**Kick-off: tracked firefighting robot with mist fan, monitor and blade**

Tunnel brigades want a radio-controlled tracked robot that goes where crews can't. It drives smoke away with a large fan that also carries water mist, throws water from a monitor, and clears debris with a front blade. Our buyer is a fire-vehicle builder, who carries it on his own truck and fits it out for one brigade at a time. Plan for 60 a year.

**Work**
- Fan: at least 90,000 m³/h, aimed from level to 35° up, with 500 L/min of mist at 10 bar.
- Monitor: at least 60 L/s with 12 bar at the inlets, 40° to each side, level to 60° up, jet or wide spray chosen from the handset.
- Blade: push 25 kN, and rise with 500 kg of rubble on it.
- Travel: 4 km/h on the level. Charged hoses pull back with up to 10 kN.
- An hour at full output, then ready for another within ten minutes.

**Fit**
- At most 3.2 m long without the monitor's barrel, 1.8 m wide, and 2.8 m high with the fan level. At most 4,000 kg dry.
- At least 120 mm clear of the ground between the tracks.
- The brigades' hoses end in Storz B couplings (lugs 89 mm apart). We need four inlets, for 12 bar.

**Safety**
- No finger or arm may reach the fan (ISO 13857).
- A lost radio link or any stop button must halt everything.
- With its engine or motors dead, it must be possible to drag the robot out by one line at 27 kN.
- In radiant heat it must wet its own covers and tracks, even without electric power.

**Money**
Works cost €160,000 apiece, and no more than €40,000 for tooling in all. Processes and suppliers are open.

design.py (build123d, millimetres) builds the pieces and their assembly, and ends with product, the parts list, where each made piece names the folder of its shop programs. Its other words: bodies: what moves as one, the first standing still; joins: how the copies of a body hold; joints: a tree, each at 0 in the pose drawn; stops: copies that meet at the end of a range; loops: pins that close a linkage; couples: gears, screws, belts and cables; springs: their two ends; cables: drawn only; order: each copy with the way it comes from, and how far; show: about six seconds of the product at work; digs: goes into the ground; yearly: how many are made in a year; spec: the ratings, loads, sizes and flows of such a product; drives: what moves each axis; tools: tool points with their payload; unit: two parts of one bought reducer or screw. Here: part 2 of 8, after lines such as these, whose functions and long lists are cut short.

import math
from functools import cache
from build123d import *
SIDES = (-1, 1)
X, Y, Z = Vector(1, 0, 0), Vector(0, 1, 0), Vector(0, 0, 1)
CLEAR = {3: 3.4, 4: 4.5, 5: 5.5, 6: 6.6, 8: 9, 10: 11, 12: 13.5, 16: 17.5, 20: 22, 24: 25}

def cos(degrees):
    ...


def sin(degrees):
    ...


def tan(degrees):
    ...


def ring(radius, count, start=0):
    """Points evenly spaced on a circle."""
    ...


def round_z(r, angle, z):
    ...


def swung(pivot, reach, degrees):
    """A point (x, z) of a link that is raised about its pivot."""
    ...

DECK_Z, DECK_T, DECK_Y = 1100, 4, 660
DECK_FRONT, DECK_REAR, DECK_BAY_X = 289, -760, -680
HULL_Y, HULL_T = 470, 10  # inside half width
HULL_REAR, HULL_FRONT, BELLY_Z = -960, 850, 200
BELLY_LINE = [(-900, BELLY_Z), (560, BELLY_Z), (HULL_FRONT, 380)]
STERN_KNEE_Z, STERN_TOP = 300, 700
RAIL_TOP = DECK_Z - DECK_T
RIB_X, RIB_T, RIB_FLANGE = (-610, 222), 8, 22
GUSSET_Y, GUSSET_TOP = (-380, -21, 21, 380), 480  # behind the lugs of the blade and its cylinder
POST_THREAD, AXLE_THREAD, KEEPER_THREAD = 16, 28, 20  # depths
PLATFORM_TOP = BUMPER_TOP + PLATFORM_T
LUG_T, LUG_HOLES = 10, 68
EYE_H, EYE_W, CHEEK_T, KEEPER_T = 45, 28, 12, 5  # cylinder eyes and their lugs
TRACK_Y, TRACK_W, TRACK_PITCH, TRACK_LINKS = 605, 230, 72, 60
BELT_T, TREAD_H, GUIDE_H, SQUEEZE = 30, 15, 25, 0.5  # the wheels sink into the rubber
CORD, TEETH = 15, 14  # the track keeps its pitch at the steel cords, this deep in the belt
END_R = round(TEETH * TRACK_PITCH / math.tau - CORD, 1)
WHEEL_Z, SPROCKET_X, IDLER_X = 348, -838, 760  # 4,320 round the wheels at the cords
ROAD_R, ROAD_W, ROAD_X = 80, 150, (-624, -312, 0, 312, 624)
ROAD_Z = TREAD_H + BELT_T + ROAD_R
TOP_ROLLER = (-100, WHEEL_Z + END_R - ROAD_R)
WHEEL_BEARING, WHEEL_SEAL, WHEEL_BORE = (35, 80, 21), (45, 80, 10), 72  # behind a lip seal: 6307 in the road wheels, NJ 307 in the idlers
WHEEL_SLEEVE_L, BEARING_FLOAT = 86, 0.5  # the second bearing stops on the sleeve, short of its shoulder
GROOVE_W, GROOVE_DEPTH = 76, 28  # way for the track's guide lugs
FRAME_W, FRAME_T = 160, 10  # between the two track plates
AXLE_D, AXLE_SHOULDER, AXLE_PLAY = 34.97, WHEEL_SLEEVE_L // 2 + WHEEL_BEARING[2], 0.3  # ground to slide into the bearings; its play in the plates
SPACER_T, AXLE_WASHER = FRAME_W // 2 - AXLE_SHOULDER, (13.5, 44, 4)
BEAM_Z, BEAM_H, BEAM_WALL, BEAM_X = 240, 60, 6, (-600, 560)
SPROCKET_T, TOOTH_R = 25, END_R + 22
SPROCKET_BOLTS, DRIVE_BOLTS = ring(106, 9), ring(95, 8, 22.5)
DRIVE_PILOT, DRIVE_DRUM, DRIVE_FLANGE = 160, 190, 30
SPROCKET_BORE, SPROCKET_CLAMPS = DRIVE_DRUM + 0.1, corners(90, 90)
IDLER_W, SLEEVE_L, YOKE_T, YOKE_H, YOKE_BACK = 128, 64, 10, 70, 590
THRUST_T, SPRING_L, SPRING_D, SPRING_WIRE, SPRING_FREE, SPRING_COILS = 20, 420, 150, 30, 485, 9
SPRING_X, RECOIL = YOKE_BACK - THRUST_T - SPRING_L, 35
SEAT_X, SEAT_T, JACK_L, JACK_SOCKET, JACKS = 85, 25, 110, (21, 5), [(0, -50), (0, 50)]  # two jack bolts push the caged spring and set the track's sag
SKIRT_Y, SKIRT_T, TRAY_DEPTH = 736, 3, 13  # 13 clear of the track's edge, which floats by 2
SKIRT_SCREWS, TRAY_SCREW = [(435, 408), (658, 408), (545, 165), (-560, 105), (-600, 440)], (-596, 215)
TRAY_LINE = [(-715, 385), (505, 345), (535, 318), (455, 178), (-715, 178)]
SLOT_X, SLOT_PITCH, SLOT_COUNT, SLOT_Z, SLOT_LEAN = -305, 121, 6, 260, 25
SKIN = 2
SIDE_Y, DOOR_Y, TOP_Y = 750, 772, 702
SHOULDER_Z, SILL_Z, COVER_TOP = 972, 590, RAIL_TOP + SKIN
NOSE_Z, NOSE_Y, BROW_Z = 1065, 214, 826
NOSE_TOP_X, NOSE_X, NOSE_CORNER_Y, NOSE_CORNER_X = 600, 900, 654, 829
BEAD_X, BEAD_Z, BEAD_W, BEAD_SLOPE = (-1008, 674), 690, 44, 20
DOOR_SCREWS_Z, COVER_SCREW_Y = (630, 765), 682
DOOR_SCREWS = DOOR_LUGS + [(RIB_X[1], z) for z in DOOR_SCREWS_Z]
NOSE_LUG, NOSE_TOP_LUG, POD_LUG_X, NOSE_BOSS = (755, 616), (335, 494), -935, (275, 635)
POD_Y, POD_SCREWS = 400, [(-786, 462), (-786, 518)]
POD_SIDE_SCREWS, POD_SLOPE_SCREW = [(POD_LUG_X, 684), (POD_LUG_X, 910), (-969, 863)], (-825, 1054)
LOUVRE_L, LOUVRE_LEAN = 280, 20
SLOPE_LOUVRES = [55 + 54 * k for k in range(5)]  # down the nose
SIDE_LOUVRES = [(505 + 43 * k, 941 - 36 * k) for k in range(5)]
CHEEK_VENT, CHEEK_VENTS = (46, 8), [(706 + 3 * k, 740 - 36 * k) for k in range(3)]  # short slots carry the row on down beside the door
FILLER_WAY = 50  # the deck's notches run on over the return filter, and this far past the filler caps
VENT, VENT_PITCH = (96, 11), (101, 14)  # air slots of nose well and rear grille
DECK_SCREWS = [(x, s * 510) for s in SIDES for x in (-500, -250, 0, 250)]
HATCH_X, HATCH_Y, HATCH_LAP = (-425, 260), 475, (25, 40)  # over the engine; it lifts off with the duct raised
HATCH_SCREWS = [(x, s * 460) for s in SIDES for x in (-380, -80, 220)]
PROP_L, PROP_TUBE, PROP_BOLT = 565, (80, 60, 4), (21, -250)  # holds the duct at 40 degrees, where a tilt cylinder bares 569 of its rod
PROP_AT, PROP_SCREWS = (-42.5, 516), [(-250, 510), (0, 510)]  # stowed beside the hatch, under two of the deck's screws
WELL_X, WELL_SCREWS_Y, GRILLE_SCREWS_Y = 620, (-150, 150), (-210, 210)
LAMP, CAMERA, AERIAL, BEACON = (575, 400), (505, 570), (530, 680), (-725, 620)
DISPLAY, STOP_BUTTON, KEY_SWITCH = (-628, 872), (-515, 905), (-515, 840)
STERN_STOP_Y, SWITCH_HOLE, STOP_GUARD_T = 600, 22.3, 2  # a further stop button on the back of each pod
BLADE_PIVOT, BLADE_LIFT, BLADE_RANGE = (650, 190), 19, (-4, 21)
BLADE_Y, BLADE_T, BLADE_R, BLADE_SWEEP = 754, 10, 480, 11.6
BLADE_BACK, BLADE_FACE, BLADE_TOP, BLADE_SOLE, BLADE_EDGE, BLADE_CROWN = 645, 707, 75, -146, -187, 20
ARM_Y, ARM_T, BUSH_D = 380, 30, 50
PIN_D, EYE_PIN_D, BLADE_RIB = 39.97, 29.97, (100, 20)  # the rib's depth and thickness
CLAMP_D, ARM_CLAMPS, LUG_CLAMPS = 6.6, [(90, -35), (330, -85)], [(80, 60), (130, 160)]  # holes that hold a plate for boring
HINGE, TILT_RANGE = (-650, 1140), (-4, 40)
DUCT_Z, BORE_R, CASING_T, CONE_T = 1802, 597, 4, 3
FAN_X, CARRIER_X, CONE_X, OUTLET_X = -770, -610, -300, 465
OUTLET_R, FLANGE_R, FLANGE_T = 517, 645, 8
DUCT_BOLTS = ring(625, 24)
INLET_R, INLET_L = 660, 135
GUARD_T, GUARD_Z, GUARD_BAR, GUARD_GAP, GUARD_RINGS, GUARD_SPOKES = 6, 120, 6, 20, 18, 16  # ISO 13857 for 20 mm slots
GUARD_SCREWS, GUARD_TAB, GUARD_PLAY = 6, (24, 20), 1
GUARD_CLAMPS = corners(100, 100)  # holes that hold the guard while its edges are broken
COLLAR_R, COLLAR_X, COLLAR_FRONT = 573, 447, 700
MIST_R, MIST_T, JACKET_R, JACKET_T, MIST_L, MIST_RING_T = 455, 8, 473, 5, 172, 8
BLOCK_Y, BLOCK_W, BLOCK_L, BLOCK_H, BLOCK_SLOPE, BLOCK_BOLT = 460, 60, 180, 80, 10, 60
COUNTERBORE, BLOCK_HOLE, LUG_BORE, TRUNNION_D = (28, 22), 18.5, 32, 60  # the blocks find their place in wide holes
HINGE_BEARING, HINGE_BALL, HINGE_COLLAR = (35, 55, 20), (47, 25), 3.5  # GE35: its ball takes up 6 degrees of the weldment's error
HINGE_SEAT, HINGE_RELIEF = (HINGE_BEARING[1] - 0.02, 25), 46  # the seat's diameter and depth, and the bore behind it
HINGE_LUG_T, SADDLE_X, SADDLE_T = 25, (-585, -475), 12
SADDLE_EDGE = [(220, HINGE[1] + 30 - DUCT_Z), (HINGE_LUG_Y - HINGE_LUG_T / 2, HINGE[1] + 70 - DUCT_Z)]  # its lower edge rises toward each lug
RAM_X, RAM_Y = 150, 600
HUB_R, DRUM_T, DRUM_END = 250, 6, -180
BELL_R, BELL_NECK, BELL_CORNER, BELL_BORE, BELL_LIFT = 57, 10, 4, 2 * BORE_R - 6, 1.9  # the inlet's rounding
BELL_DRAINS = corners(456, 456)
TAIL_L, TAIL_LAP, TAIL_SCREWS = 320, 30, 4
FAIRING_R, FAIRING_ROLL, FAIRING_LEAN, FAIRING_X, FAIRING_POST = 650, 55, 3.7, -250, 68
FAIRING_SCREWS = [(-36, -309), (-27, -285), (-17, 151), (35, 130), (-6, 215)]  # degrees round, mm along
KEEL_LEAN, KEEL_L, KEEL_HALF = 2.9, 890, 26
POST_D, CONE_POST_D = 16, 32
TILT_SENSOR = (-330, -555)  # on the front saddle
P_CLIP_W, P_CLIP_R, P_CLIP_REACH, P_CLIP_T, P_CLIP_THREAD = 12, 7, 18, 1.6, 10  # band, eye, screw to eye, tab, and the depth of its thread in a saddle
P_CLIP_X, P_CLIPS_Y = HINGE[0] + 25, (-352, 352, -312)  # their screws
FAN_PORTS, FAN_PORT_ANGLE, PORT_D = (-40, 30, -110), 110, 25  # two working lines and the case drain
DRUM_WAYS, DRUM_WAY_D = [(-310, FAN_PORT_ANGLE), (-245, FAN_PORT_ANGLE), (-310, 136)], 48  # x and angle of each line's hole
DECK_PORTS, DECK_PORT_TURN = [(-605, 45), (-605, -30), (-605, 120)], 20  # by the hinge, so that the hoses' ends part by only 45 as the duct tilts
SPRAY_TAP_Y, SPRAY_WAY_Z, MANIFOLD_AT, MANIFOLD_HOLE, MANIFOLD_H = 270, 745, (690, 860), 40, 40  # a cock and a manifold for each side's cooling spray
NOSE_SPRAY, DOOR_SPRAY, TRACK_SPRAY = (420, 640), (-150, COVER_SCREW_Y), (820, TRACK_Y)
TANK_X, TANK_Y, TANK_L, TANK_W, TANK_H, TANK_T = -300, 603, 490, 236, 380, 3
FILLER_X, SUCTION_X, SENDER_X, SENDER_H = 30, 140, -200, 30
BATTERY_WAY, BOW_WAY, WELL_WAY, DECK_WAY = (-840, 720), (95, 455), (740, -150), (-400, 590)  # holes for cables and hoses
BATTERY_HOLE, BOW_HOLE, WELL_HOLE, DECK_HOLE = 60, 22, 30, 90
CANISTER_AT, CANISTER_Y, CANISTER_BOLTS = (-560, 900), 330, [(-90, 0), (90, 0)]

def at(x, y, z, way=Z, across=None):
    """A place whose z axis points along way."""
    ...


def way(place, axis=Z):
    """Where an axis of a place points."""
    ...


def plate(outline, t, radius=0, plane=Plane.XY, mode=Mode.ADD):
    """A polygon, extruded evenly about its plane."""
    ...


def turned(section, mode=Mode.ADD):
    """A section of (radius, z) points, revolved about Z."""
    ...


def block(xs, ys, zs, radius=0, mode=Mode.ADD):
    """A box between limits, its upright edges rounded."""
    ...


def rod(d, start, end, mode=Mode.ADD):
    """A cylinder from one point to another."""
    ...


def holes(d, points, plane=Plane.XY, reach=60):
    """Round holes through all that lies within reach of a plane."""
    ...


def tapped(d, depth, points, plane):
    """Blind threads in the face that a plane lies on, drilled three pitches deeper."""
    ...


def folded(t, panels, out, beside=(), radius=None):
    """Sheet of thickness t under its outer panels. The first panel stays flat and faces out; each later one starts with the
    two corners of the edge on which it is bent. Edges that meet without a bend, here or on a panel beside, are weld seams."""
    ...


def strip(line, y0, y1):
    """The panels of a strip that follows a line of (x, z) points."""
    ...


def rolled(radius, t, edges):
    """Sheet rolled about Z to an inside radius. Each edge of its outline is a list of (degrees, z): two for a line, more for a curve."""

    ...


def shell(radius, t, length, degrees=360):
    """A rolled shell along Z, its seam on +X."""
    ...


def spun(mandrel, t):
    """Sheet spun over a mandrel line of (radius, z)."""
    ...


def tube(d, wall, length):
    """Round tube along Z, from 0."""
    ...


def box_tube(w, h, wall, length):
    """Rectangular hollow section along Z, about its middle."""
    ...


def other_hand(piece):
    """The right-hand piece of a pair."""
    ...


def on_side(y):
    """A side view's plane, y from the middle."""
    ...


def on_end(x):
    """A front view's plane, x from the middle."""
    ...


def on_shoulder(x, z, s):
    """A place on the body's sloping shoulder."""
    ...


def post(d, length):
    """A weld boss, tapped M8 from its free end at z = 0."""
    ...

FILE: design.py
BOW = math.degrees(math.atan2(BELLY_LINE[2][1] - BELLY_Z, HULL_FRONT - BELLY_LINE[1][0]))


def make_bow_gusset():
    """Spans the sloping bow from fold to fold, and backs the front wall."""
    (chin, _), wall = BELLY_LINE[1], HULL_FRONT - HULL_T
    slope = math.dist(*BELLY_LINE[1:])
    toe, heel, nose = (swung((chin, BELLY_Z), reach, BOW) for reach in ((15, HULL_T), (slope - 25, HULL_T), (15, HULL_T + 30)))
    with BuildPart() as part:
        plate([toe, heel, (wall, BELLY_LINE[2][1] + 25), (wall, GUSSET_TOP), (wall - 50, GUSSET_TOP), nose], CHEEK_T)
    return part.part


def make_blade_lug():
    height = (BLADE_PIVOT[0] - BELLY_LINE[1][0]) * sin(BOW) + (BELLY_Z - BLADE_PIVOT[1]) * cos(BOW)
    with BuildPart() as part:
        with BuildSketch():
            with BuildLine():
                Polyline((-42, 0), (-55, height), (90, height), (42, 0))
                ThreePointArc((42, 0), (0, -42), (-42, 0))
            make_face()
            Circle(40.3 / 2, mode=Mode.SUBTRACT)
        extrude(amount=CHEEK_T / 2, both=True)
    return part.part


# ================================================================ Running gear
def track_plate(stern, axle):
    """What both plates of a track frame have: the idler's slide and the holes that carry the axles."""
    plate([*stern, (-660, 75), (655, 75), (830, 270), (830, 400), (700, 465)], FRAME_T, 15)
    with BuildSketch() as slide:
        SlotCenterPoint((IDLER_X + 100, WHEEL_Z), (IDLER_X - RECOIL, WHEEL_Z), 35.4)
    extrude(slide.sketch, FRAME_T, both=True, mode=Mode.SUBTRACT)
    for xs, low in (((-520, -230), 310), ((-45, SEAT_X - SEAT_T - 3), 280)):  # mud ways; a spanner reaches the jack bolts through the front one
        block(xs, (low, 425), (-FRAME_T, FRAME_T), 25, Mode.SUBTRACT)
    holes(axle + AXLE_PLAY, [(x, ROAD_Z) for x in ROAD_X] + [TOP_ROLLER])


def make_inner_track_plate():
    with BuildPart() as part:
        track_plate([(SPROCKET_X + x, WHEEL_Z + z) for x, z in ring(140, 8, 112.5)[:4]], WHEEL_BEARING[0])
        holes(DRIVE_PILOT + 0.3, [(SPROCKET_X, WHEEL_Z)])
        holes(CLEAR[12], [(SPROCKET_X + x, WHEEL_Z + z) for x, z in DRIVE_BOLTS])
    return part.part


def make_outer_track_plate():
    with BuildPart() as part:
        track_plate([(-645, 465), (-645, 210), (-680, 140)], WHEEL_SEAL[0])
    return part.part


def make_track_beam():
    with BuildPart() as part:
        box_tube(FRAME_W, BEAM_H, BEAM_WALL, BEAM_X[1] - BEAM_X[0])
    return part.part


def make_spring_seat():
    with BuildPart() as part:
        block((-FRAME_W / 2, FRAME_W / 2), (BEAM_Z + BEAM_H / 2 - WHEEL_Z, 107), (-SEAT_T, 0))
        holes(50, [(0, 0)])  # the tension nuts pass through on recoil
        holes(20, JACKS)
    return part.part


def make_spring_plate():
    with BuildPart() as part:
        block((1 - FRAME_W / 2, FRAME_W / 2 - 1), (-SPRING_D / 2, SPRING_D / 2), (0, THRUST_T), 10)
        holes(CLEAR[24], [(0, 0)])
        holes(JACK_SOCKET[0], JACKS, reach=JACK_SOCKET[1])
    return part.part


def make_skirt_post():
    return post(20, SKIRT_Y - SKIRT_T - TRACK_Y - FRAME_W / 2 - FRAME_T)


def make_tray_post():
    return post(20, SKIRT_Y - 2 * SKIRT_T - TRAY_DEPTH - TRACK_Y - FRAME_W / 2 - FRAME_T)


def twin_wheel(r, width, sleeve):
    """A wheel with a rim on each side of the track's guide lugs, and an N7 seat for a bearing and its seal at each end."""
    w, g, seat, mouth = width / 2, GROOVE_W / 2, WHEEL_BEARING[1] / 2 - 0.01, seal_z(sleeve) + WHEEL_SEAL[2]

    def half(shoulder):
        return [(WHEEL_BORE / 2, shoulder), (seat, shoulder), (seat, mouth - 0.5), (seat + 0.5, mouth), (r - 3, w), (r, w - 3), (r, g), (r - GROOVE_DEPTH, g)]

    with BuildPart() as part:
        turned(half(sleeve / 2) + [(a, -z) for a, z in reversed(half(sleeve / 2 - BEARING_FLOAT))])
    return part.part


def seal_z(sleeve):
    """Where a wheel's seal begins, from the wheel's middle."""
    return sleeve / 2 + WHEEL_BEARING[2] + 1


def make_road_wheel():
    return twin_wheel(ROAD_R, ROAD_W, WHEEL_SLEEVE_L)


def make_idler():
    return twin_wheel(END_R, IDLER_W, SLEEVE_L)


def make_road_axle():
    """Both ends stand in the track plates. Its bolt draws it against the inner plate; the head floats in the outer one."""
    outside, r, head = FRAME_W / 2 + FRAME_T, AXLE_D / 2, WHEEL_SEAL[0] / 2
    tip, top = 1 - outside, outside + 2
    with BuildPart() as part:
        turned([(0, tip), (r - 1, tip), (r, tip + 1), (r, AXLE_SHOULDER), (head - 1, AXLE_SHOULDER), (head, AXLE_SHOULDER + 2), (head, top - 1), (head - 1, top), (0, top)])
        tapped(12, AXLE_THREAD, [(0, 0)], Plane((0, 0, tip), z_dir=-Z))
    return part.part


def make_wheel_spacer():  # between a bearing and the inner track plate or a yoke arm; the seal runs on it
    with BuildPart() as part:
        tube(WHEEL_SEAL[0], 4.95, SPACER_T)
        chamfer(part.faces().sort_by(Axis.Z)[-1].edges(), 0.8)
    return part.part


def make_wheel_sleeve():
    with BuildPart() as part:
        tube(45, 4.8, WHEEL_SLEEVE_L)
    return part.part


def make_idler_axle():
    end = FRAME_W / 2 + FRAME_T + 0.5
    with BuildPart() as part:
        Cylinder(AXLE_D / 2, 2 * end)
        chamfer(part.edges().filter_by(GeomType.CIRCLE), 1)
        for s in SIDES:
            tapped(10, KEEPER_THREAD, [(0, 0)], Plane((0, 0, s * end), z_dir=Z * s))
    return part.part


def make_idler_sleeve():
    with BuildPart() as part:
        tube(45, 4.8, SLEEVE_L)
    return part.part


def make_yoke_arm():
    with BuildPart() as part:
        block((YOKE_BACK - IDLER_X, 40), (-YOKE_H / 2, YOKE_H / 2), (-YOKE_T / 2, YOKE_T / 2), 5)
        holes(35.2, [(0, 0)])
    return part.part


def make_yoke_back():
    with BuildPart() as part:
        block((1 - FRAME_W / 2, FRAME_W / 2 - 1), (-SPRING_D / 2, SPRING_D / 2), (0, THRUST_T), 10)
        holes(24, [(0, 0)])
    return part.part


def make_recoil_spring():
    with BuildPart() as part:
        tube(SPRING_D, SPRING_WIRE, SPRING_L)
    return part.part


def make_sprocket():
    with BuildPart() as part:
        with BuildSketch():
            Circle(END_R)
            with PolarLocations(0, TEETH, 90):
                Polygon((END_R - 5, -18), (TOOTH_R, -8), (TOOTH_R, 8), (END_R - 5, 18), align=None)
            Circle(SPROCKET_BORE / 2, mode=Mode.SUBTRACT)
        extrude(amount=SPROCKET_T / 2, both=True)
        holes(CLEAR[12], SPROCKET_BOLTS)
        holes(CLAMP_D, SPROCKET_CLAMPS)
    return part.part


def make_track():
    """Rubber track with steel cores: staggered tread bars outside, guide lugs and sprocket holes inside."""
    wheels = [(SPROCKET_X, WHEEL_Z, END_R), (ROAD_X[0], ROAD_Z, ROAD_R), (ROAD_X[-1], ROAD_Z, ROAD_R), (IDLER_X, WHEEL_Z, END_R)]
    turns = [math.degrees(math.atan2(b[1] - a[1], b[0] - a[0]) - math.acos((a[2] - b[2]) / math.dist(a[:2], b[:2]))) for a, b in zip(wheels, wheels[1:] + wheels[:1])]

    def loop(out):
        def on(wheel, angle):
            return Vector(wheel[0] + (wheel[2] + out) * cos(angle), wheel[1] + (wheel[2] + out) * sin(angle))

        edges = []
        for k, wheel in enumerate(wheels):
            come, go = turns[k - 1], turns[k - 1] + (turns[k] - turns[k - 1]) % 360
            edges += [Edge.make_three_point_arc(on(wheel, come), on(wheel, (come + go) / 2), on(wheel, go)), Edge.make_line(on(wheel, go), on(wheels[(k + 1) % 4], go))]
        return Wire(edges)

    def link(k):
        u = k / TRACK_LINKS % 1
        return Plane(cords.position_at(u), x_dir=cords.tangent_at(u), z_dir=cords.tangent_at(u).cross(Z)).offset(-CORD)

    inside, cords, half = loop(-SQUEEZE), loop(CORD), TRACK_W / 2
    with BuildPart() as part:
        with BuildSketch():
            add(Face(loop(BELT_T + TREAD_H), [inside]))
        extrude(amount=half, both=True)
        gap = [(-13, 14), (13, 14), (31, half + 1), (-5, half + 1)]
        gaps = [link(k + 0.25 * s).location * Solid.extrude(Face(Wire.make_polygon([(x, s * y, BELT_T) for x, y in gap])), Z * 40) for k in range(TRACK_LINKS) for s in SIDES]
        add(gaps + [link(k).location * Solid.make_box(40, 28, 80, Plane((-20, -14, -10))) for k in range(TRACK_LINKS)], mode=Mode.SUBTRACT)
        guide = Face(Wire.make_polygon([(-14, 0, 5), (14, 0, 5), (8, 0, -GUIDE_H), (-8, 0, -GUIDE_H)]))
        add([link(k + 0.5).location * Solid.extrude(Pos(0, s * 18) * guide, Y * s * 18) for k in range(TRACK_LINKS) for s in SIDES])
    return part.part


def make_travel_motor():
    """The fixed part of the travel drive; z points outward from the inner track plate."""
    with BuildPart() as part:
        turned([(0, -135), (70, -135), (DRIVE_PILOT / 2, -120), (DRIVE_PILOT / 2, 0), (108, 0), (108, DRIVE_FLANGE), (70, DRIVE_FLANGE), (70, 110), (0, 110)])
        block((-55, 55), (-45, 45), (-165, -135), 10)
        tapped(12, 22, DRIVE_BOLTS, Plane((0, 0, 0), x_dir=X, z_dir=-Z))
    return part.part


SPROCKET_SEAT = FRAME_W / 2 - SPROCKET_T / 2


def make_travel_hub():
    end = SKIRT_Y - 10 - TRACK_Y + FRAME_W / 2
    with BuildPart() as part:
        turned([(70.1, DRIVE_FLANGE + 0.5), (117, DRIVE_FLANGE + 0.5), (117, SPROCKET_SEAT), (DRIVE_DRUM / 2, SPROCKET_SEAT), (DRIVE_DRUM / 2, end - 8), (DRIVE_DRUM / 2 - 8, end),
                (60, end), (55, end + 3), (0, end + 3), (0, 110.5), (70.1, 110.5)])
        tapped(12, 24, SPROCKET_BOLTS, Plane.XY.offset(SPROCKET_SEAT))
    return part.part


def grown(line, out):
    """A closed outline, moved outward by the same amount on every side."""
    return [edge @ 0 for edge in Wire.make_polygon(line).offset_2d(out, Kind.INTERSECTION).order_edges()]


@cache
def make_left_skirt():
    top, foot, bevel = 464, 70, 16
    y, back = SKIRT_Y, SKIRT_Y - 10
    with BuildPart() as part:
        folded(SKIRT_T, [[(x, y, z) for x, z in [(-825, top), (905, top), (905, 322), (660, foot), (-650, foot), (-825, 195)]],
                         [(-825, y, top), (905, y, top), (765, back, top + bevel), (-825, back, top + bevel)],
                         [(660, y, foot), (-650, y, foot), (-640, back, foot - bevel), (650, back, foot - bevel)]], Y)
        with BuildSketch(on_side(y)):  # round nose over the idler, and the bite for the travel drive
            with Locations((765, 340)):
                Rectangle(150, 150, align=Align.MIN)
                Ellipse(140, 122, mode=Mode.SUBTRACT)
            with Locations((SPROCKET_X - 10, WHEEL_Z)):
                Circle(112)
            with BuildLine():
                Polyline(*grown(TRAY_LINE, 2 * TRAY_DEPTH - 2), close=True)
            make_face()
        extrude(amount=30, both=True, mode=Mode.SUBTRACT)
        holes(CLEAR[8], SKIRT_SCREWS, on_side(y))
    return part.part


def make_right_skirt():
    return other_hand(make_left_skirt())


@cache
def make_left_skirt_tray():
    rim_y = SKIRT_Y - SKIRT_T
    floor = [Vector(x, rim_y - TRAY_DEPTH, z) for x, z in TRAY_LINE]
    with BuildPart() as part:
        walls = []
        for a, b in zip(floor[:4], floor[1:]):
            along = (b - a).normalized()
            rise = Y.cross(along) * -2 * TRAY_DEPTH + Y * TRAY_DEPTH
            walls.append([a, b, b + rise, a + rise])
        folded(SKIRT_T, [floor, *walls], Y)
        with BuildSketch(on_side(rim_y - TRAY_DEPTH)):
            with Locations([(SLOT_X + k * SLOT_PITCH, SLOT_Z) for k in range(SLOT_COUNT)]):
                SlotOverall(112, 34, rotation=90 - SLOT_LEAN)
        extrude(amount=10, both=True, mode=Mode.SUBTRACT)
        holes(CLEAR[8], [TRAY_SCREW], on_side(rim_y))
    return part.part


def make_right_skirt_tray():
    return other_hand(make_left_skirt_tray())


# ================================================================ Covers: 2 mm steel, folded, corners welded
def chamfer_y(z):
    """The half width of the body's sloping shoulder."""
    return SIDE_Y - (SIDE_Y - TOP_Y) * (z - SHOULDER_Z) / (COVER_TOP - SHOULDER_Z)


SEAM = [(DECK_FRONT, COVER_TOP), (326, SHOULDER_Z), (385, 835)]  # between red and black, at the nose
TAIL_SEAM = [(-760, COVER_TOP), (-868, SHOULDER_Z), (-905, 915)]


@cache
def make_left_shoulder():
    (front, rear), inner = ([(x, y, z) for (x, z), y in zip(seam, (TOP_Y, SIDE_Y, SIDE_Y))] for seam in (SEAM, TAIL_SEAM)), DECK_Y + 1
    with BuildPart() as part:
        folded(SKIN, [[front[0], rear[0], rear[1], front[1]],
                      [front[0], rear[0], (rear[0][0], inner, COVER_TOP), (front[0][0], inner, COVER_TOP)],
                      [front[1], rear[1], rear[2], (-440, SIDE_Y, 895), front[2]]], Y)
        holes(CLEAR[8], [(x, COVER_SCREW_Y) for x in RIB_X], Plane.XY.offset(COVER_TOP), 10)
        holes(CLEAR[12], [DOOR_SPRAY], Plane.XY.offset(COVER_TOP), 10)
        plate([(STOP_BUTTON[0] + x, STOP_BUTTON[1] + z) for x, z in ((-40, -30), (40, -30), (40, 30), (-40, 30))], 10, 8, on_side(SIDE_Y), Mode.SUBTRACT)  # room for the stop button's contacts
    return part.part


def make_right_shoulder():
    return other_hand(make_left_shoulder())


def door():
    """The lower side panel: a ledge that rises to the rear, a raised pad and a bevel at the tail."""
    def face(x, z):
        return Vector(x, DOOR_Y, z)

    def ledge(a, b, rise, trim=(0, 0)):
        along = (b - a).normalized()
        inward = Y.cross(along) * rise - Y * (DOOR_Y - SIDE_Y - 2)
        return [a, b, b + inward - along * trim[1], a + inward + along * trim[0]]

    nose, step, pad, tail = face(399, 828), face(-415, 885), face(-436, 945), face(-850, 945)
    rear, front = ([face(x, BEAD_Z + s * BEAD_W / 2) for s in SIDES] for x in BEAD_X)
    folded(SKIN, [[nose, step, pad, tail, *rear[::-1], face(-994, SILL_Z), face(712, SILL_Z), *front],
                  ledge(nose, step, 30, (35, 30)), ledge(pad, tail, 18, (20, 0)), ledge(tail, rear[1], 32), ledge(front[1], nose, 14)], Y)
    holes(CLEAR[8], DOOR_SCREWS, on_side(DOOR_Y), 10)


def make_left_door():
    with BuildPart() as part:
        door()
        block((DISPLAY[0] - 48, DISPLAY[0] + 48), (DOOR_Y - 5, DOOR_Y + 5), (DISPLAY[1] - 36, DISPLAY[1] + 36), mode=Mode.SUBTRACT)
        holes(SWITCH_HOLE, [STOP_BUTTON, KEY_SWITCH], on_side(DOOR_Y), 10)
    return part.part


def make_right_door():
    with BuildPart() as part:
        door()
    return other_hand(part.part)


def make_door_bead():  # a strip of its own, welded on; the brake cannot fold it in the door
    half, edge = (BEAD_X[1] - BEAD_X[0]) / 2, SKIN * cos(BEAD_SLOPE)
    line = [(-BEAD_W / 2, edge), (0, edge + BEAD_W / 2 * tan(BEAD_SLOPE)), (BEAD_W / 2, edge)]
    with BuildPart() as part:
        upper, lower = ([(x, y, z) for y, x, z in panel] for panel in strip(line, -half, half))
        folded(SKIN, [upper, lower], Z)
    return part.part


def nose_panels():
    """The facets of the left nose: louvred slope, top, front, corner strip, side, shoulder and corner."""
    sweep = Vector(NOSE_X - NOSE_CORNER_X, NOSE_CORNER_Y - SIDE_Y, 0)
    brow, heel, crown = Vector(NOSE_X, NOSE_CORNER_Y, BROW_Z), Vector(NOSE_CORNER_X, SIDE_Y, BROW_Z), Vector(NOSE_TOP_X, NOSE_CORNER_Y, NOSE_Z)
    peak = crown + sweep * ((chamfer_y(NOSE_Z) - crown.Y) / sweep.Y)
    elbow = heel + (crown - brow) * ((SHOULDER_Z - BROW_Z) / (NOSE_Z - BROW_Z))
    seam = [Vector(x + 2, y, z) for x, y, z in ((SEAM[0][0] + 10, peak.Y, NOSE_Z), (SEAM[1][0], SIDE_Y, SHOULDER_Z), (SEAM[2][0], SIDE_Y, SEAM[2][1]), (SEAM[2][0], SIDE_Y, SILL_Z))]

    def inner(p):
        return Vector(p.X, NOSE_Y, p.Z)

    def low(p):
        return Vector(p.X, p.Y, SILL_Z)

    upper = [[inner(crown), crown, brow, inner(brow)], [inner(crown), crown, peak, seam[0], inner(seam[0])],
             [brow, inner(brow), low(inner(brow)), low(brow)], [crown, brow, heel, elbow, peak]]
    return upper, [[elbow, heel, low(heel), seam[3], seam[2], seam[1]], [seam[1], elbow, peak, seam[0]], [heel, low(heel), low(brow), brow]]


NOSE_SLOPE = Plane((NOSE_TOP_X, 0, NOSE_Z), x_dir=Y, z_dir=(NOSE_Z - BROW_Z, 0, NOSE_X - NOSE_TOP_X))
SLOPE_LOUVRE_AT = [(NOSE_Y + 40 + LOUVRE_L / 2, -s) for s in SLOPE_LOUVRES]
SIDE_LOUVRE_TURN = -7


def louvre_slots(plane, points, turn=0):
    with BuildSketch(plane) as slots:
        with Locations([Location(p, turn) for p in points]):
            with Locations((0, -12)):
                SlotOverall(LOUVRE_L - 20, 16)
    extrude(slots.sketch, 6, both=True, mode=Mode.SUBTRACT)


def nose_top(camera):
    upper, side = nose_panels()
    folded(SKIN, upper, X, side)
    louvre_slots(NOSE_SLOPE, SLOPE_LOUVRE_AT)
    plate([(330, 784), (620, 784), (635, 802), (310, 802)], 10, plane=on_end(NOSE_X), mode=Mode.SUBTRACT)
    holes(CLEAR[8], [NOSE_BOSS], on_end(NOSE_X), 10)
    holes(CLEAR[8], [(NOSE_TOP_LUG[0], NOSE_TOP_LUG[1] + y) for y in (0, LUG_HOLES)], Plane.XY.offset(NOSE_Z), 10)
    holes(CLEAR[12], [LAMP, AERIAL, NOSE_SPRAY] + [CAMERA] * camera, Plane.XY.offset(NOSE_Z), 10)


def make_left_nose():
    with BuildPart() as part:
        nose_top(camera=True)
    return part.part


def make_right_nose():
    with BuildPart() as part:
        nose_top(camera=False)
    return other_hand(part.part)


@cache
def make_left_cheek():
    upper, side = nose_panels()
    with BuildPart() as part:
        folded(SKIN, side, Y, upper)
        louvre_slots(on_side(SIDE_Y), SIDE_LOUVRES, SIDE_LOUVRE_TURN)
        with BuildSketch(on_side(SIDE_Y)):
            with Locations(CHEEK_VENTS):
                SlotOverall(*CHEEK_VENT, rotation=SIDE_LOUVRE_TURN)
        extrude(amount=6, both=True, mode=Mode.SUBTRACT)
        holes(CLEAR[8], [(NOSE_LUG[0], NOSE_LUG[1] + z) for z in (0, LUG_HOLES)], on_side(SIDE_Y), 10)
    return part.part


def make_right_cheek():
    return other_hand(make_left_cheek())


def make_nose_wall():
    def under(x):
        return NOSE_SLOPE.offset(-SKIN).intersect(Axis((x, 0, 0), Z)).Z

    with BuildPart() as part:
        plate([(WELL_X, PLATFORM_TOP + 4), (NOSE_X - SKIN, PLATFORM_TOP + 4), (NOSE_X - SKIN, under(NOSE_X - SKIN) - 2), (NOSE_X - 6, under(NOSE_X - 6)), (WELL_X, under(WELL_X))], SKIN)
    return part.part


def make_louvre():
    with BuildPart() as part:
        line = [(14, SKIN), (0, SKIN), (-24 * cos(LOUVRE_LEAN), SKIN + 24 * sin(LOUVRE_LEAN))]
        folded(SKIN, [[(x, y, z) for y, x, z in panel] for panel in strip(line, -LOUVRE_L / 2, LOUVRE_L / 2)], Z)
    return part.part


def make_deck():
    lip = NOSE_Z + 2
    top = [(DECK_FRONT, -DECK_Y), (DECK_FRONT, DECK_Y), (DECK_REAR, DECK_Y), (DECK_REAR, POD_Y), (DECK_BAY_X, POD_Y), (DECK_BAY_X, -POD_Y), (DECK_REAR, -POD_Y), (DECK_REAR, -DECK_Y)]
    with BuildPart() as part:
        folded(DECK_T, [[(x, y, DECK_Z) for x, y in top], strip([(DECK_FRONT, DECK_Z), (DECK_FRONT, lip)], -DECK_Y, DECK_Y)[0]], Z)
        plane = Plane.XY.offset(DECK_Z)
        for s in SIDES:  # the tilt cylinders swing in these slots
            block((TANK_X + FILLER_X - FILLER_WAY, RAM_X + 62), (s * (RAM_Y - 44), s * (DECK_Y + 30)), (RAIL_TOP - 1, DECK_Z + 1), 20, Mode.SUBTRACT)
        block((HATCH_X[0] + HATCH_LAP[0], HATCH_X[1] - HATCH_LAP[0]), (HATCH_LAP[1] - HATCH_Y, HATCH_Y - HATCH_LAP[1]), (RAIL_TOP - 1, DECK_Z + 1), 30, Mode.SUBTRACT)
        holes(CLEAR[8], DECK_SCREWS + HATCH_SCREWS, plane)
        holes(CLEAR[16], [(HINGE[0] + a * BLOCK_BOLT, s * BLOCK_Y) for a in SIDES for s in SIDES], plane)
        holes(CLEAR[12], [(BEACON[0], s * BEACON[1]) for s in SIDES], plane)
        holes(DECK_HOLE, [(DECK_WAY[0], s * DECK_WAY[1]) for s in SIDES], plane)  # mist hose and leads to the duct
        holes(5, [(P_CLIP_X, y) for y in P_CLIPS_Y], plane)
        holes(PORT_D, DECK_PORTS, plane)
        holes(CLEAR[6], [(DECK_BAY_X + 22, y) for y in GRILLE_SCREWS_Y], plane)
        holes(CLEAR[6], [(y, lip + 14) for y in WELL_SCREWS_Y], on_end(DECK_FRONT), 10)
    return part.part


def make_deck_hatch():
    with BuildPart() as part:
        block(HATCH_X, (-HATCH_Y, HATCH_Y), (0, DECK_T), 30)
        holes(CLEAR[8], HATCH_SCREWS)
    return part.part


def make_duct_prop():  # slips over a tilt cylinder's rod, between barrel and sleeve; its bolt closes it behind the rod
    width, depth, wall = PROP_TUBE
    with BuildPart() as part:
        box_tube(width, depth, wall, PROP_L)
        block((width / 2 - 2 * wall, width), (-depth, depth), (-PROP_L, PROP_L), mode=Mode.SUBTRACT)
        holes(CLEAR[8], [(PROP_AT[1] - y, x - PROP_AT[0]) for x, y in PROP_SCREWS], on_end(-width / 2), 10)
        holes(CLEAR[10], [PROP_BOLT], on_side(0))
    return part.part


def vents(plane, middle, columns, rows):
    """A field of air slots through a cover."""
    with BuildSketch(plane) as slots:
        with Locations(middle):
            with GridLocations(*VENT_PITCH, columns, rows):
                SlotOverall(*VENT)
    extrude(slots.sketch, 5, both=True, mode=Mode.SUBTRACT)


def make_nose_well():
    back, floor = DECK_FRONT + SKIN, PLATFORM_TOP + SKIN
    line = [(WELL_X, NOSE_Z), (WELL_X, floor), (HULL_FRONT + 35, floor)]
    with BuildPart() as part:
        folded(SKIN, strip(line, 1 - NOSE_Y, NOSE_Y - 1) + strip([(WELL_X, NOSE_Z), (back, NOSE_Z), (back, DECK_Z - 6)], 1 - NOSE_Y, NOSE_Y - 1), X)
        vents(on_end(WELL_X), (0, 870), 4, 25)
        vents(Plane((0, 0, floor), x_dir=Y, z_dir=-Z), (50, 722), 3, 13)
        holes(WELL_HOLE, [WELL_WAY], Plane.XY.offset(floor), 5)  # monitor cable
        holes(CLEAR[6], [(y, NOSE_Z + 16) for y in WELL_SCREWS_Y], on_end(back), 5)
        holes(CLEAR[6], [(HULL_FRONT + 20, y) for y in WELL_SCREWS_Y], Plane.XY.offset(floor), 5)
    return part.part

POD_LINE = [(TAIL_SEAM[0][0] - 2, COVER_TOP), (-850, COVER_TOP), (-968, SHOULDER_Z), (-1078, 800), (-1072, 650)]


def on_pod(s):
    """The place of the stop button on a pod's sloping back."""
    (x0, z0), (x1, z1) = POD_LINE[2:4]
    return at((x0 + x1) / 2, s * STERN_STOP_Y, (z0 + z1) / 2, (z1 - z0, 0, x0 - x1), Y)


@cache
def make_left_pod():
    outer = [Vector(x, y, z) for (x, z), y in zip(POD_LINE, (TOP_Y, TOP_Y, SIDE_Y, SIDE_Y, SIDE_Y))]
    seam = [Vector(x - 2, SIDE_Y, z) for x, z in TAIL_SEAM[1:] + [(TAIL_SEAM[2][0], POD_LINE[-1][1])]]
    inner = [Vector(x, POD_Y, z) for x, z in POD_LINE]
    with BuildPart() as part:
        folded(SKIN, [[inner[2], outer[2], outer[3], inner[3]], [inner[2], outer[2], outer[1], inner[1]], [inner[1], outer[1], outer[0], inner[0]],
                      [inner[3], outer[3], outer[4], inner[4]], [outer[2], outer[3], outer[4], *seam[::-1]], [seam[0], outer[2], outer[1], outer[0]]], -X)
        holes(CLEAR[8], POD_SCREWS, Plane.XY.offset(COVER_TOP), 10)
        holes(CLEAR[8], POD_SIDE_SCREWS, on_side(SIDE_Y), 10)
        holes(CLEAR[8], [(0, 0)], Plane(on_shoulder(*POD_SLOPE_SCREW, 1)), 10)
        holes(SWITCH_HOLE, [(0, 0)], Plane(on_pod(1)), 10)
    return part.part


def make_right_pod():
    return other_hand(make_left_pod())


def make_pod_wall():
    with BuildPart() as part:
        plate([*POD_LINE, (HULL_REAR - 4, POD_LINE[-1][1]), (HULL_REAR - 4, 730), (POD_LINE[0][0], 975)], SKIN)
    return part.part


GRILLE_LINE = [(DECK_BAY_X - 12, DECK_Z + SKIN), (HULL_REAR - SKIN, 770)]
GRILLE = Plane((GRILLE_LINE[0][0], 0, GRILLE_LINE[0][1]), x_dir=-Y, z_dir=(GRILLE_LINE[1][1] - GRILLE_LINE[0][1], 0, GRILLE_LINE[0][0] - GRILLE_LINE[1][0]))


def make_rear_grille():
    (top, knee), half = GRILLE_LINE, POD_Y - SKIN - 1
    with BuildPart() as part:
        folded(SKIN, strip([top, knee, (knee[0], STERN_TOP - 40)], -half, half) + strip([top, (DECK_BAY_X + 38, top[1])], -half, half), -X)
        vents(GRILLE, (50, -214), 6, 28)
        vents(on_end(HULL_REAR), (0, 728), 4, 4)
        holes(WELL_HOLE, [(s * SPRAY_TAP_Y, SPRAY_WAY_Z) for s in SIDES], on_end(HULL_REAR), 5)
        with BuildSketch(GRILLE):
            with Locations((-CANISTER_Y, (CANISTER_AT[1] - top[1]) / GRILLE.y_dir.Z)):  # tail pipe
                SlotOverall(110, 76, rotation=90)
        extrude(amount=5, both=True, mode=Mode.SUBTRACT)
        holes(CLEAR[6], [(DECK_BAY_X + 22, y) for y in GRILLE_SCREWS_Y], Plane.XY.offset(DECK_Z), 5)
        holes(CLEAR[6], [(y + 100, STERN_TOP - 20) for y in GRILLE_SCREWS_Y], on_end(HULL_REAR), 5)
    return part.part


# ================================================================ Blade: drawn lowered, about its pivot
BLADE_POINT = BLADE_FACE + BLADE_Y * tan(BLADE_SWEEP)
BLADE_INNER_Y = BLADE_Y - BLADE_T


def blade_x(y, z, depth=0):
    """The mouldboard's face, or a depth behind it."""
    return BLADE_POINT - abs(y) * tan(BLADE_SWEEP) + (BLADE_R - math.sqrt((BLADE_R + depth) ** 2 - (z - BLADE_CROWN) ** 2)) / cos(BLADE_SWEEP)


@cache
def make_left_mouldboard():
    """Rolled about an axis that lies along the wing; its ends are cut to meet the other wing and the end plate."""
    low, high = (math.degrees(math.asin((z - BLADE_CROWN) / BLADE_R)) for z in (BLADE_EDGE, BLADE_TOP))
    angles = [low + (high - low) * k / 4 for k in range(5)]

    def end(y, depth):
        return [(a, y / cos(BLADE_SWEEP) + ((BLADE_R + depth) * cos(a) - BLADE_R) * tan(BLADE_SWEEP)) for a in angles]

    inner, outer = end(0.05, BLADE_T), end(BLADE_INNER_Y - 0.05, 0)[::-1]
    with BuildPart() as part:
        rolled(BLADE_R, BLADE_T, [inner, [inner[-1], outer[0]], outer, [outer[-1], inner[0]]])
    return part.part


def make_right_mouldboard():
    return other_hand(make_left_mouldboard())


def blade_shelf(z, t):
    """A plate from the blade's back to its mouldboards."""
    tip, end = (min(blade_x(y, z + s * t / 2, BLADE_T) for s in SIDES) for y in (0, BLADE_INNER_Y))
    with BuildPart() as part:
        plate([(BLADE_BACK, -BLADE_INNER_Y), (end, -BLADE_INNER_Y), (tip, 0), (end, BLADE_INNER_Y), (BLADE_BACK, BLADE_INNER_Y)], t)
        holes(12, [(BLADE_BACK + 30, s * 300) for s in SIDES])  # vents
    return part.part


def make_blade_top():
    return blade_shelf(BLADE_TOP - BLADE_T, BLADE_T)


def make_blade_sole():
    return blade_shelf(BLADE_SOLE + BLADE_T / 2, BLADE_T)


def make_blade_back():
    with BuildPart() as part:
        block((-BLADE_INNER_Y, BLADE_INNER_Y), (BLADE_SOLE + BLADE_T, BLADE_TOP - 1.5 * BLADE_T), (0, BLADE_T))
    return part.part


def make_blade_rib():  # behind each arm and the cylinder's lugs
    depth, t = BLADE_RIB
    with BuildPart() as part:
        block((BLADE_BACK + BLADE_T, BLADE_BACK + BLADE_T + depth), (BLADE_SOLE + BLADE_T, BLADE_TOP - 1.5 * BLADE_T), (-t / 2, t / 2))
    return part.part


def make_blade_end():
    front = [(blade_x(BLADE_INNER_Y, z), z) for z in (BLADE_EDGE, (BLADE_EDGE + BLADE_TOP) / 2, BLADE_TOP)]
    with BuildPart() as part:
        with BuildSketch():
            with BuildLine():
                ThreePointArc(*front)
                Polyline(front[2], (BLADE_BACK - 10, BLADE_TOP - 6), (BLADE_BACK, BLADE_SOLE - 4), (front[0][0] - 14, BLADE_EDGE - 4), front[0])
            make_face()
            with Locations((BLADE_BACK + 30, BLADE_TOP - 38)):  # lashing hole
                Circle(11, mode=Mode.SUBTRACT)
        extrude(amount=BLADE_T / 2, both=True)
    return part.part


def make_blade_arm():
    with BuildPart() as part:
        with BuildSketch():
            with BuildLine():
                Polyline((0, 46), (250, -40), (BLADE_BACK, -45), (BLADE_BACK, BLADE_SOLE + BLADE_T), (220, -128), (-46 * cos(60), -46 * sin(60)))
                ThreePointArc((-46 * cos(60), -46 * sin(60)), (-46, 0), (0, 46))
            make_face()
            Circle(BUSH_D / 2, mode=Mode.SUBTRACT)
        extrude(amount=ARM_T / 2, both=True)
        holes(CLAMP_D, ARM_CLAMPS)
    return part.part


def make_bush():  # pressed in with 0.08, which closes its bore to 40.02
    with BuildPart() as part:
        r, bore = (BUSH_D + 0.08) / 2, 40.08 / 2
        turned([(bore, 0.5), (bore + 0.5, 0), (r - 0.5, 0), (r, 1.5), (r, ARM_T - 1.5), (r - 0.5, ARM_T), (bore + 0.5, ARM_T), (bore, ARM_T - 0.5)])
    return part.part


def headed_pin(d, grip):
    """A pivot pin with its head above z = 0 and a thread for the keeper's screw at its tip."""
    with BuildPart() as part:
        turned([(0, 6), (d / 2 + 4, 6), (d / 2 + 5, 5), (d / 2 + 5, 0), (d / 2, 0), (d / 2, 1 - grip), (d / 2 - 1, -grip), (0, -grip)])
        tapped(10, KEEPER_THREAD, [(0, 0)], Plane((0, 0, -grip), z_dir=-Z))
    return part.part


EYE_GRIP, ARM_GRIP = EYE_W + 2 + 2 * CHEEK_T, ARM_T + 2 + 2 * CHEEK_T


def make_eye_pin():
    return headed_pin(EYE_PIN_D, EYE_GRIP)


def make_blade_pin():
    return headed_pin(PIN_D, ARM_GRIP)


def make_keeper():
    with BuildPart() as part:
        Cylinder(25, KEEPER_T, align=(Align.CENTER, Align.CENTER, Align.MIN))
        holes(CLEAR[10], [(0, 0)])
    return part.part


# ================================================================ Duct: round pieces are drawn about Z, along the air's way
CASING_R = BORE_R + CASING_T
TAPER = math.degrees(math.atan2(BORE_R - OUTLET_R, OUTLET_X - CONE_X))


def cone_r(x):
    """The outside radius of the duct's cone."""
    return BORE_R + CONE_T / cos(TAPER) - (x - CONE_X) * tan(TAPER)


def ahead(x):
    """A place on the duct's axis whose z points with the air and whose x points up."""
    return at(x, 0, DUCT_Z, X, Z)


def astern(x):
    return at(x, 0, DUCT_Z, -X, Z)


def on_fairing(s, angle, z, r):
    return fairing_frame(s) * at(*round_z(r, s * angle, z), round_z(1, s * angle, 0), Z)


def fairing_frame(s):
    out = Vector(0, s * sin(FAIRING_ROLL), cos(FAIRING_ROLL))
    return at(FAIRING_X, 0, DUCT_Z, X * cos(FAIRING_LEAN) - out * sin(FAIRING_LEAN), out * cos(FAIRING_LEAN) + X * sin(FAIRING_LEAN))


KEEL = at(COLLAR_X, 0, DUCT_Z, (-cos(KEEL_LEAN), 0, -sin(KEEL_LEAN)), (sin(KEEL_LEAN), 0, -cos(KEEL_LEAN)))
KEEL_SCREW = 705
KEEL_SEAT = KEEL * at(COLLAR_R, 0, KEEL_SCREW, X)
FAIRING_SEATS = [on_fairing(s, a, z, FAIRING_R + SKIN) for s in SIDES for a, z in FAIRING_SCREWS]


def standing(seat, skin):
    """Place, length and mitre of a post that stands on the cone, under a cover's screw."""
    top, out = (seat * Pos(0, 0, -skin - 0.2)).position, way(seat)  # the rim of the post meets the curved cover
    foot = top
    for _ in range(6):
        foot = foot - out * (math.hypot(foot.Y, foot.Z - DUCT_Z) - cone_r(foot.X))
    normal = Vector(0, foot.Y, foot.Z - DUCT_Z).normalized() * cos(TAPER) + X * sin(TAPER)
    return at(*top, out, normal - out * normal.dot(out)), (top - foot).length, out.get_angle(normal)


REAR_POSTS = [seat for k, seat in enumerate(FAIRING_SEATS) if k % len(FAIRING_SCREWS) < 2]
SIDE_POSTS, TOP_POSTS, MIDDLE_POSTS = ([standing(seat, SKIN) for seat in FAIRING_SEATS[k::len(FAIRING_SCREWS)]] for k in (2, 3, 4))
KEEL_POST = standing(KEEL_SEAT, CONE_T)


def make_fan_casing():  # one half, as the whole would not fit the laser's table
    with BuildPart() as part:
        shell(BORE_R, CASING_T, CARRIER_X - FAN_X, 180)
    return part.part


@cache
def make_right_carrier_casing():
    with BuildPart() as part:
        shell(BORE_R, CASING_T, CONE_X - CARRIER_X, 180)
        for seat in FAIRING_SEATS[:2]:  # the fairing's rear posts are plug-welded
            x, y, z = (ahead(CARRIER_X).inverse() * seat * Pos(0, 0, -FAIRING_POST)).position
            rod(POST_D + 0.5, (0, 0, z), (1.1 * x, 1.1 * y, z), Mode.SUBTRACT)
    return part.part


def make_left_carrier_casing():
    return other_hand(make_right_carrier_casing())


def duct_flange(hole):
    with BuildPart() as part:
        tube(2 * FLANGE_R, FLANGE_R - CASING_R, FLANGE_T)
        holes(hole, DUCT_BOLTS)
    return part.part


def make_duct_flange():
    return duct_flange(CLEAR[8])


def make_tapped_flange():
    return duct_flange(8)


CONE_MANDREL = [(MIST_R + 20, 0), (OUTLET_R, 0), (BORE_R, OUTLET_X - CONE_X)], 12


def radial(x, angle, r):
    """A place on the duct at x, angle degrees from the top toward the left, its z pointing outward."""
    return at(x, r * sin(angle), DUCT_Z + r * cos(angle), (0, sin(angle), cos(angle)), X)


BULKHEAD_SEATS = [radial(x, FAN_PORT_ANGLE, cone_r(x)) * Rot(0, TAPER, 0) for x in FAN_PORTS]
CONE_PORTS = [astern(OUTLET_X).inverse() * seat for seat in BULKHEAD_SEATS]


def make_duct_cone():
    with BuildPart() as part:
        spun(mandrel(*CONE_MANDREL), CONE_T)
        for port in CONE_PORTS:
            holes(PORT_D, [(0, 0)], Plane(port))
    return part.part


def mandrel(points, radius):
    """A spinning mandrel's line, its corners rounded."""
    with BuildLine() as line:
        FilletPolyline(*points, radius=radius)
    return line.line


THROAT_X, THROAT_R, THROAT_SEAT, FRAME_RING_T = RAM_X - 10, 508, MIST_R + 12, 8
THROAT_FRONT = OUTLET_X + CONE_T - SKIN
THROAT_MANDREL = [(MIST_R, 0), (THROAT_SEAT, 0), (THROAT_R, THROAT_FRONT - THROAT_X)], 8


def make_trunnion_ring():  # stiffens the cone under the trunnions and holds the throat's mouth
    flare = math.degrees(math.atan2(THROAT_R - THROAT_SEAT, THROAT_FRONT - THROAT_X))
    outside = cone_r(RAM_X + FRAME_RING_T / 2) - CONE_T / cos(TAPER)
    bore = THROAT_R - (RAM_X - FRAME_RING_T / 2 - THROAT_X) * tan(flare) + SKIN / cos(flare)
    with BuildPart() as part:
        tube(2 * outside, outside - bore, FRAME_RING_T)
    return part.part


def make_throat():  # leads the air from the cone into the mist ring
    with BuildPart() as part:
        spun(mandrel(*THROAT_MANDREL), SKIN)
    return part.part


INLET_MANDREL = [(BORE_R, 0), (INLET_R - 9, 0), (INLET_R - CONE_T, INLET_L - CONE_T)], 6


def inlet_r(z):
    """The inlet ring's inside radius."""
    _, (root, _), (mouth, length) = INLET_MANDREL[0]
    return root + (mouth - root) * z / length


def guard_seat(angle):
    """The place of a screw on the inlet ring; the tab under it ends on the guard."""
    flare = math.degrees(math.atan(inlet_r(1) - inlet_r(0)))
    z = GUARD_Z - GUARD_TAB[0] / 2 * cos(flare) - (CONE_T + GUARD_T) * sin(flare)
    return at(*round_z(inlet_r(z) + CONE_T / cos(flare), angle, z), round_z(cos(flare), angle, -sin(flare)), round_z(sin(flare), angle, cos(flare)))


GUARD_HOLES = [guard_seat(360 * k / GUARD_SCREWS) for k in range(GUARD_SCREWS)]
GUARD_SEATS = [astern(FAN_X - CONE_T) * hole for hole in GUARD_HOLES]


def make_guard_tab():
    with BuildPart() as part:
        Box(*GUARD_TAB, GUARD_T)
        holes(6, [(0, 0)])
    return part.part


def make_inlet_ring():
    with BuildPart() as part:
        spun(mandrel(*INLET_MANDREL), CONE_T)
        holes(CLEAR[8], DUCT_BOLTS)
        for hole in GUARD_HOLES:
            holes(CLEAR[6], [(0, 0)], Plane(hole), 10)
    return part.part


def bell_mandrel():
    with BuildLine() as line:
        corner = JernArc((BORE_R - BELL_CORNER, 0), X, BELL_CORNER, 90)
        neck = Line(corner @ 1, (BORE_R, BELL_NECK))
        JernArc(neck @ 1, neck % 1, BELL_R, -90)
    return line.line


def make_inlet_bell():  # rounds off the step inside the inlet ring
    with BuildPart() as part:
        spun(bell_mandrel(), SKIN)
        holes(BELL_BORE, [(0, 0)])
        holes(CLAMP_D, BELL_DRAINS, reach=INLET_L)
    return part.part


def make_inlet_guard():  # screwed into the inlet ring's mouth, 155 ahead of the blades
    root = inlet_r(0)
    with BuildPart() as part:
        with BuildSketch():
            Circle(inlet_r(GUARD_Z) - GUARD_PLAY)
            with BuildSketch(mode=Mode.SUBTRACT):
                for k in range(GUARD_RINGS):
                    Circle(root - 6 - k * (GUARD_BAR + GUARD_GAP))
                    Circle(root - 6 - k * (GUARD_BAR + GUARD_GAP) - GUARD_GAP, mode=Mode.SUBTRACT)
                with PolarLocations(0, GUARD_SPOKES // 2, angular_range=180):
                    Rectangle(2 * INLET_R, 10, mode=Mode.SUBTRACT)
        extrude(amount=GUARD_T)
        holes(CLAMP_D, GUARD_CLAMPS)
    return part.part


def under_saddle(y):
    """The place of a P-clip on a saddle's lower edge, its eye outboard of its screw."""
    ((knee, sole), (half, foot)), s = SADDLE_EDGE, math.copysign(1, y)
    slope = (foot - sole) / (half - knee)
    return at(y, sole + (abs(y) - knee) * slope, 0, (s * slope, -1, 0), -Z * s)


def make_saddle():
    (knee, sole), (half, foot) = SADDLE_EDGE
    with BuildPart() as part:
        with BuildSketch():
            Polygon((-half, -400), (-half, foot), (-knee, sole), (knee, sole), (half, foot), (half, -400), align=None)
            Circle(CASING_R, mode=Mode.SUBTRACT)
            with Locations((0, -445)):
                Rectangle(2 * half, 30, mode=Mode.SUBTRACT)
        extrude(amount=SADDLE_T / 2, both=True)
        holes(CLEAR[12], [TILT_SENSOR])
        for y in P_CLIPS_Y:
            tapped(5, P_CLIP_THREAD, [(0, 0)], Plane(under_saddle(y)))
    return part.part


def make_hinge_lug():
    rear, front = (x - HINGE[0] for x in SADDLE_X)
    with BuildPart() as part:
        with BuildSketch():
            with BuildLine():
                Polyline((-34 * cos(30), 17), (rear - 14, 148), (rear - 14, 200), (front + 20, 200), (front + 20, 62), (17, -34 * cos(30)))
                ThreePointArc((17, -34 * cos(30)), (-34 * cos(45), -34 * sin(45)), (-34 * cos(30), 17))
            make_face()
            Circle(LUG_BORE / 2, mode=Mode.SUBTRACT)
        extrude(amount=HINGE_LUG_T / 2, both=True)
        holes(CLAMP_D, LUG_CLAMPS)
    return part.part


def make_hinge_block():
    foot, half = DECK_Z - HINGE[1], BLOCK_L / 2
    with BuildPart() as part:
        with BuildSketch():
            Polygon((-half - BLOCK_SLOPE, foot), (half, foot), (half, foot + BLOCK_H), (BLOCK_SLOPE - half, foot + BLOCK_H), align=None)
            Circle(HINGE_RELIEF / 2, mode=Mode.SUBTRACT)
        extrude(amount=BLOCK_W / 2, both=True)
        for s in SIDES:  # a seat in each face, so that one block serves both sides
            holes(HINGE_SEAT[0], [(0, 0)], Plane.XY.offset(s * BLOCK_W / 2), HINGE_SEAT[1])
        with Locations(Plane((0, foot + BLOCK_H, 0), x_dir=X, z_dir=Y)):
            with Locations([(s * BLOCK_BOLT, 0) for s in SIDES]):
                CounterBoreHole(BLOCK_HOLE / 2, COUNTERBORE[0] / 2, COUNTERBORE[1])
    return part.part


JOURNAL_D, HINGE_PIN_D = LUG_BORE - 0.03, HINGE_BEARING[0] + 0.02  # m6 in the bearing


def make_hinge_pin():
    r, end = HINGE_PIN_D / 2, HINGE_COLLAR + HINGE_BALL[1] + 1
    with BuildPart() as part:
        turned([(0, end), (r - 1, end), (r, end - 1), (r, HINGE_COLLAR), (20, HINGE_COLLAR), (20, 0), (JOURNAL_D / 2, 0), (JOURNAL_D / 2, 1.5 - HINGE_LUG_T), (15, 0.5 - HINGE_LUG_T), (0, 0.5 - HINGE_LUG_T)])
        tapped(10, KEEPER_THREAD, [(0, 0)], Plane((0, 0, 0.5 - HINGE_LUG_T), z_dir=-Z))
    return part.part


def hinge_bearing(outer):
    """A ring of the spherical plain bearing, about its centre."""
    (bore, outside, width), (ball, ball_width) = HINGE_BEARING, HINGE_BALL
    with BuildPart() as part:
        Cylinder(outside / 2, width if outer else ball_width)
        Sphere(ball / 2 + 0.05 * outer, mode=Mode.SUBTRACT if outer else Mode.INTERSECT)
        holes(bore, [(0, 0)])
    return part.part


TRUNNION_SEAT = RAM_Y - EYE_W / 2 - 0.5


def make_trunnion():
    tip = EYE_W + 1
    with BuildPart() as part:
        turned([(0, tip), (14, tip), (14.97, tip - 1), (14.97, 0), (TRUNNION_D / 2, 0), (TRUNNION_D / 2, -50), (0, -50)])
        split(bisect_by=Plane((0, 0, cone_r(RAM_X) - TRUNNION_SEAT), z_dir=(sin(TAPER), 0, cos(TAPER))))
        tapped(10, KEEPER_THREAD, [(0, 0)], Plane.XY.offset(tip))
    return part.part


def make_motor_drum():
    with BuildPart() as part:
        shell(HUB_R - DRUM_T, DRUM_T, DRUM_END - CARRIER_X)
        for x, angle in DRUM_WAYS:  # cut in the flat, these holes flare as the drum is rolled
            rims = [Wire(Edge.make_ellipse(DRUM_WAY_D / 2, DRUM_WAY_D / 2 * r / (HUB_R + 12))).moved(at(*round_z(r, -angle, x - CARRIER_X), round_z(1, -angle, 0), Z)) for r in (HUB_R - 12, HUB_R + 6)]
            add(Solid.make_loft(rims, ruled=True), mode=Mode.SUBTRACT)
        for x, y in ring(1, TAIL_SCREWS, 45):
            rod(6, (0, 0, DRUM_END - CARRIER_X - TAIL_LAP / 2), (x * 300, y * 300, DRUM_END - CARRIER_X - TAIL_LAP / 2), Mode.SUBTRACT)
    return part.part
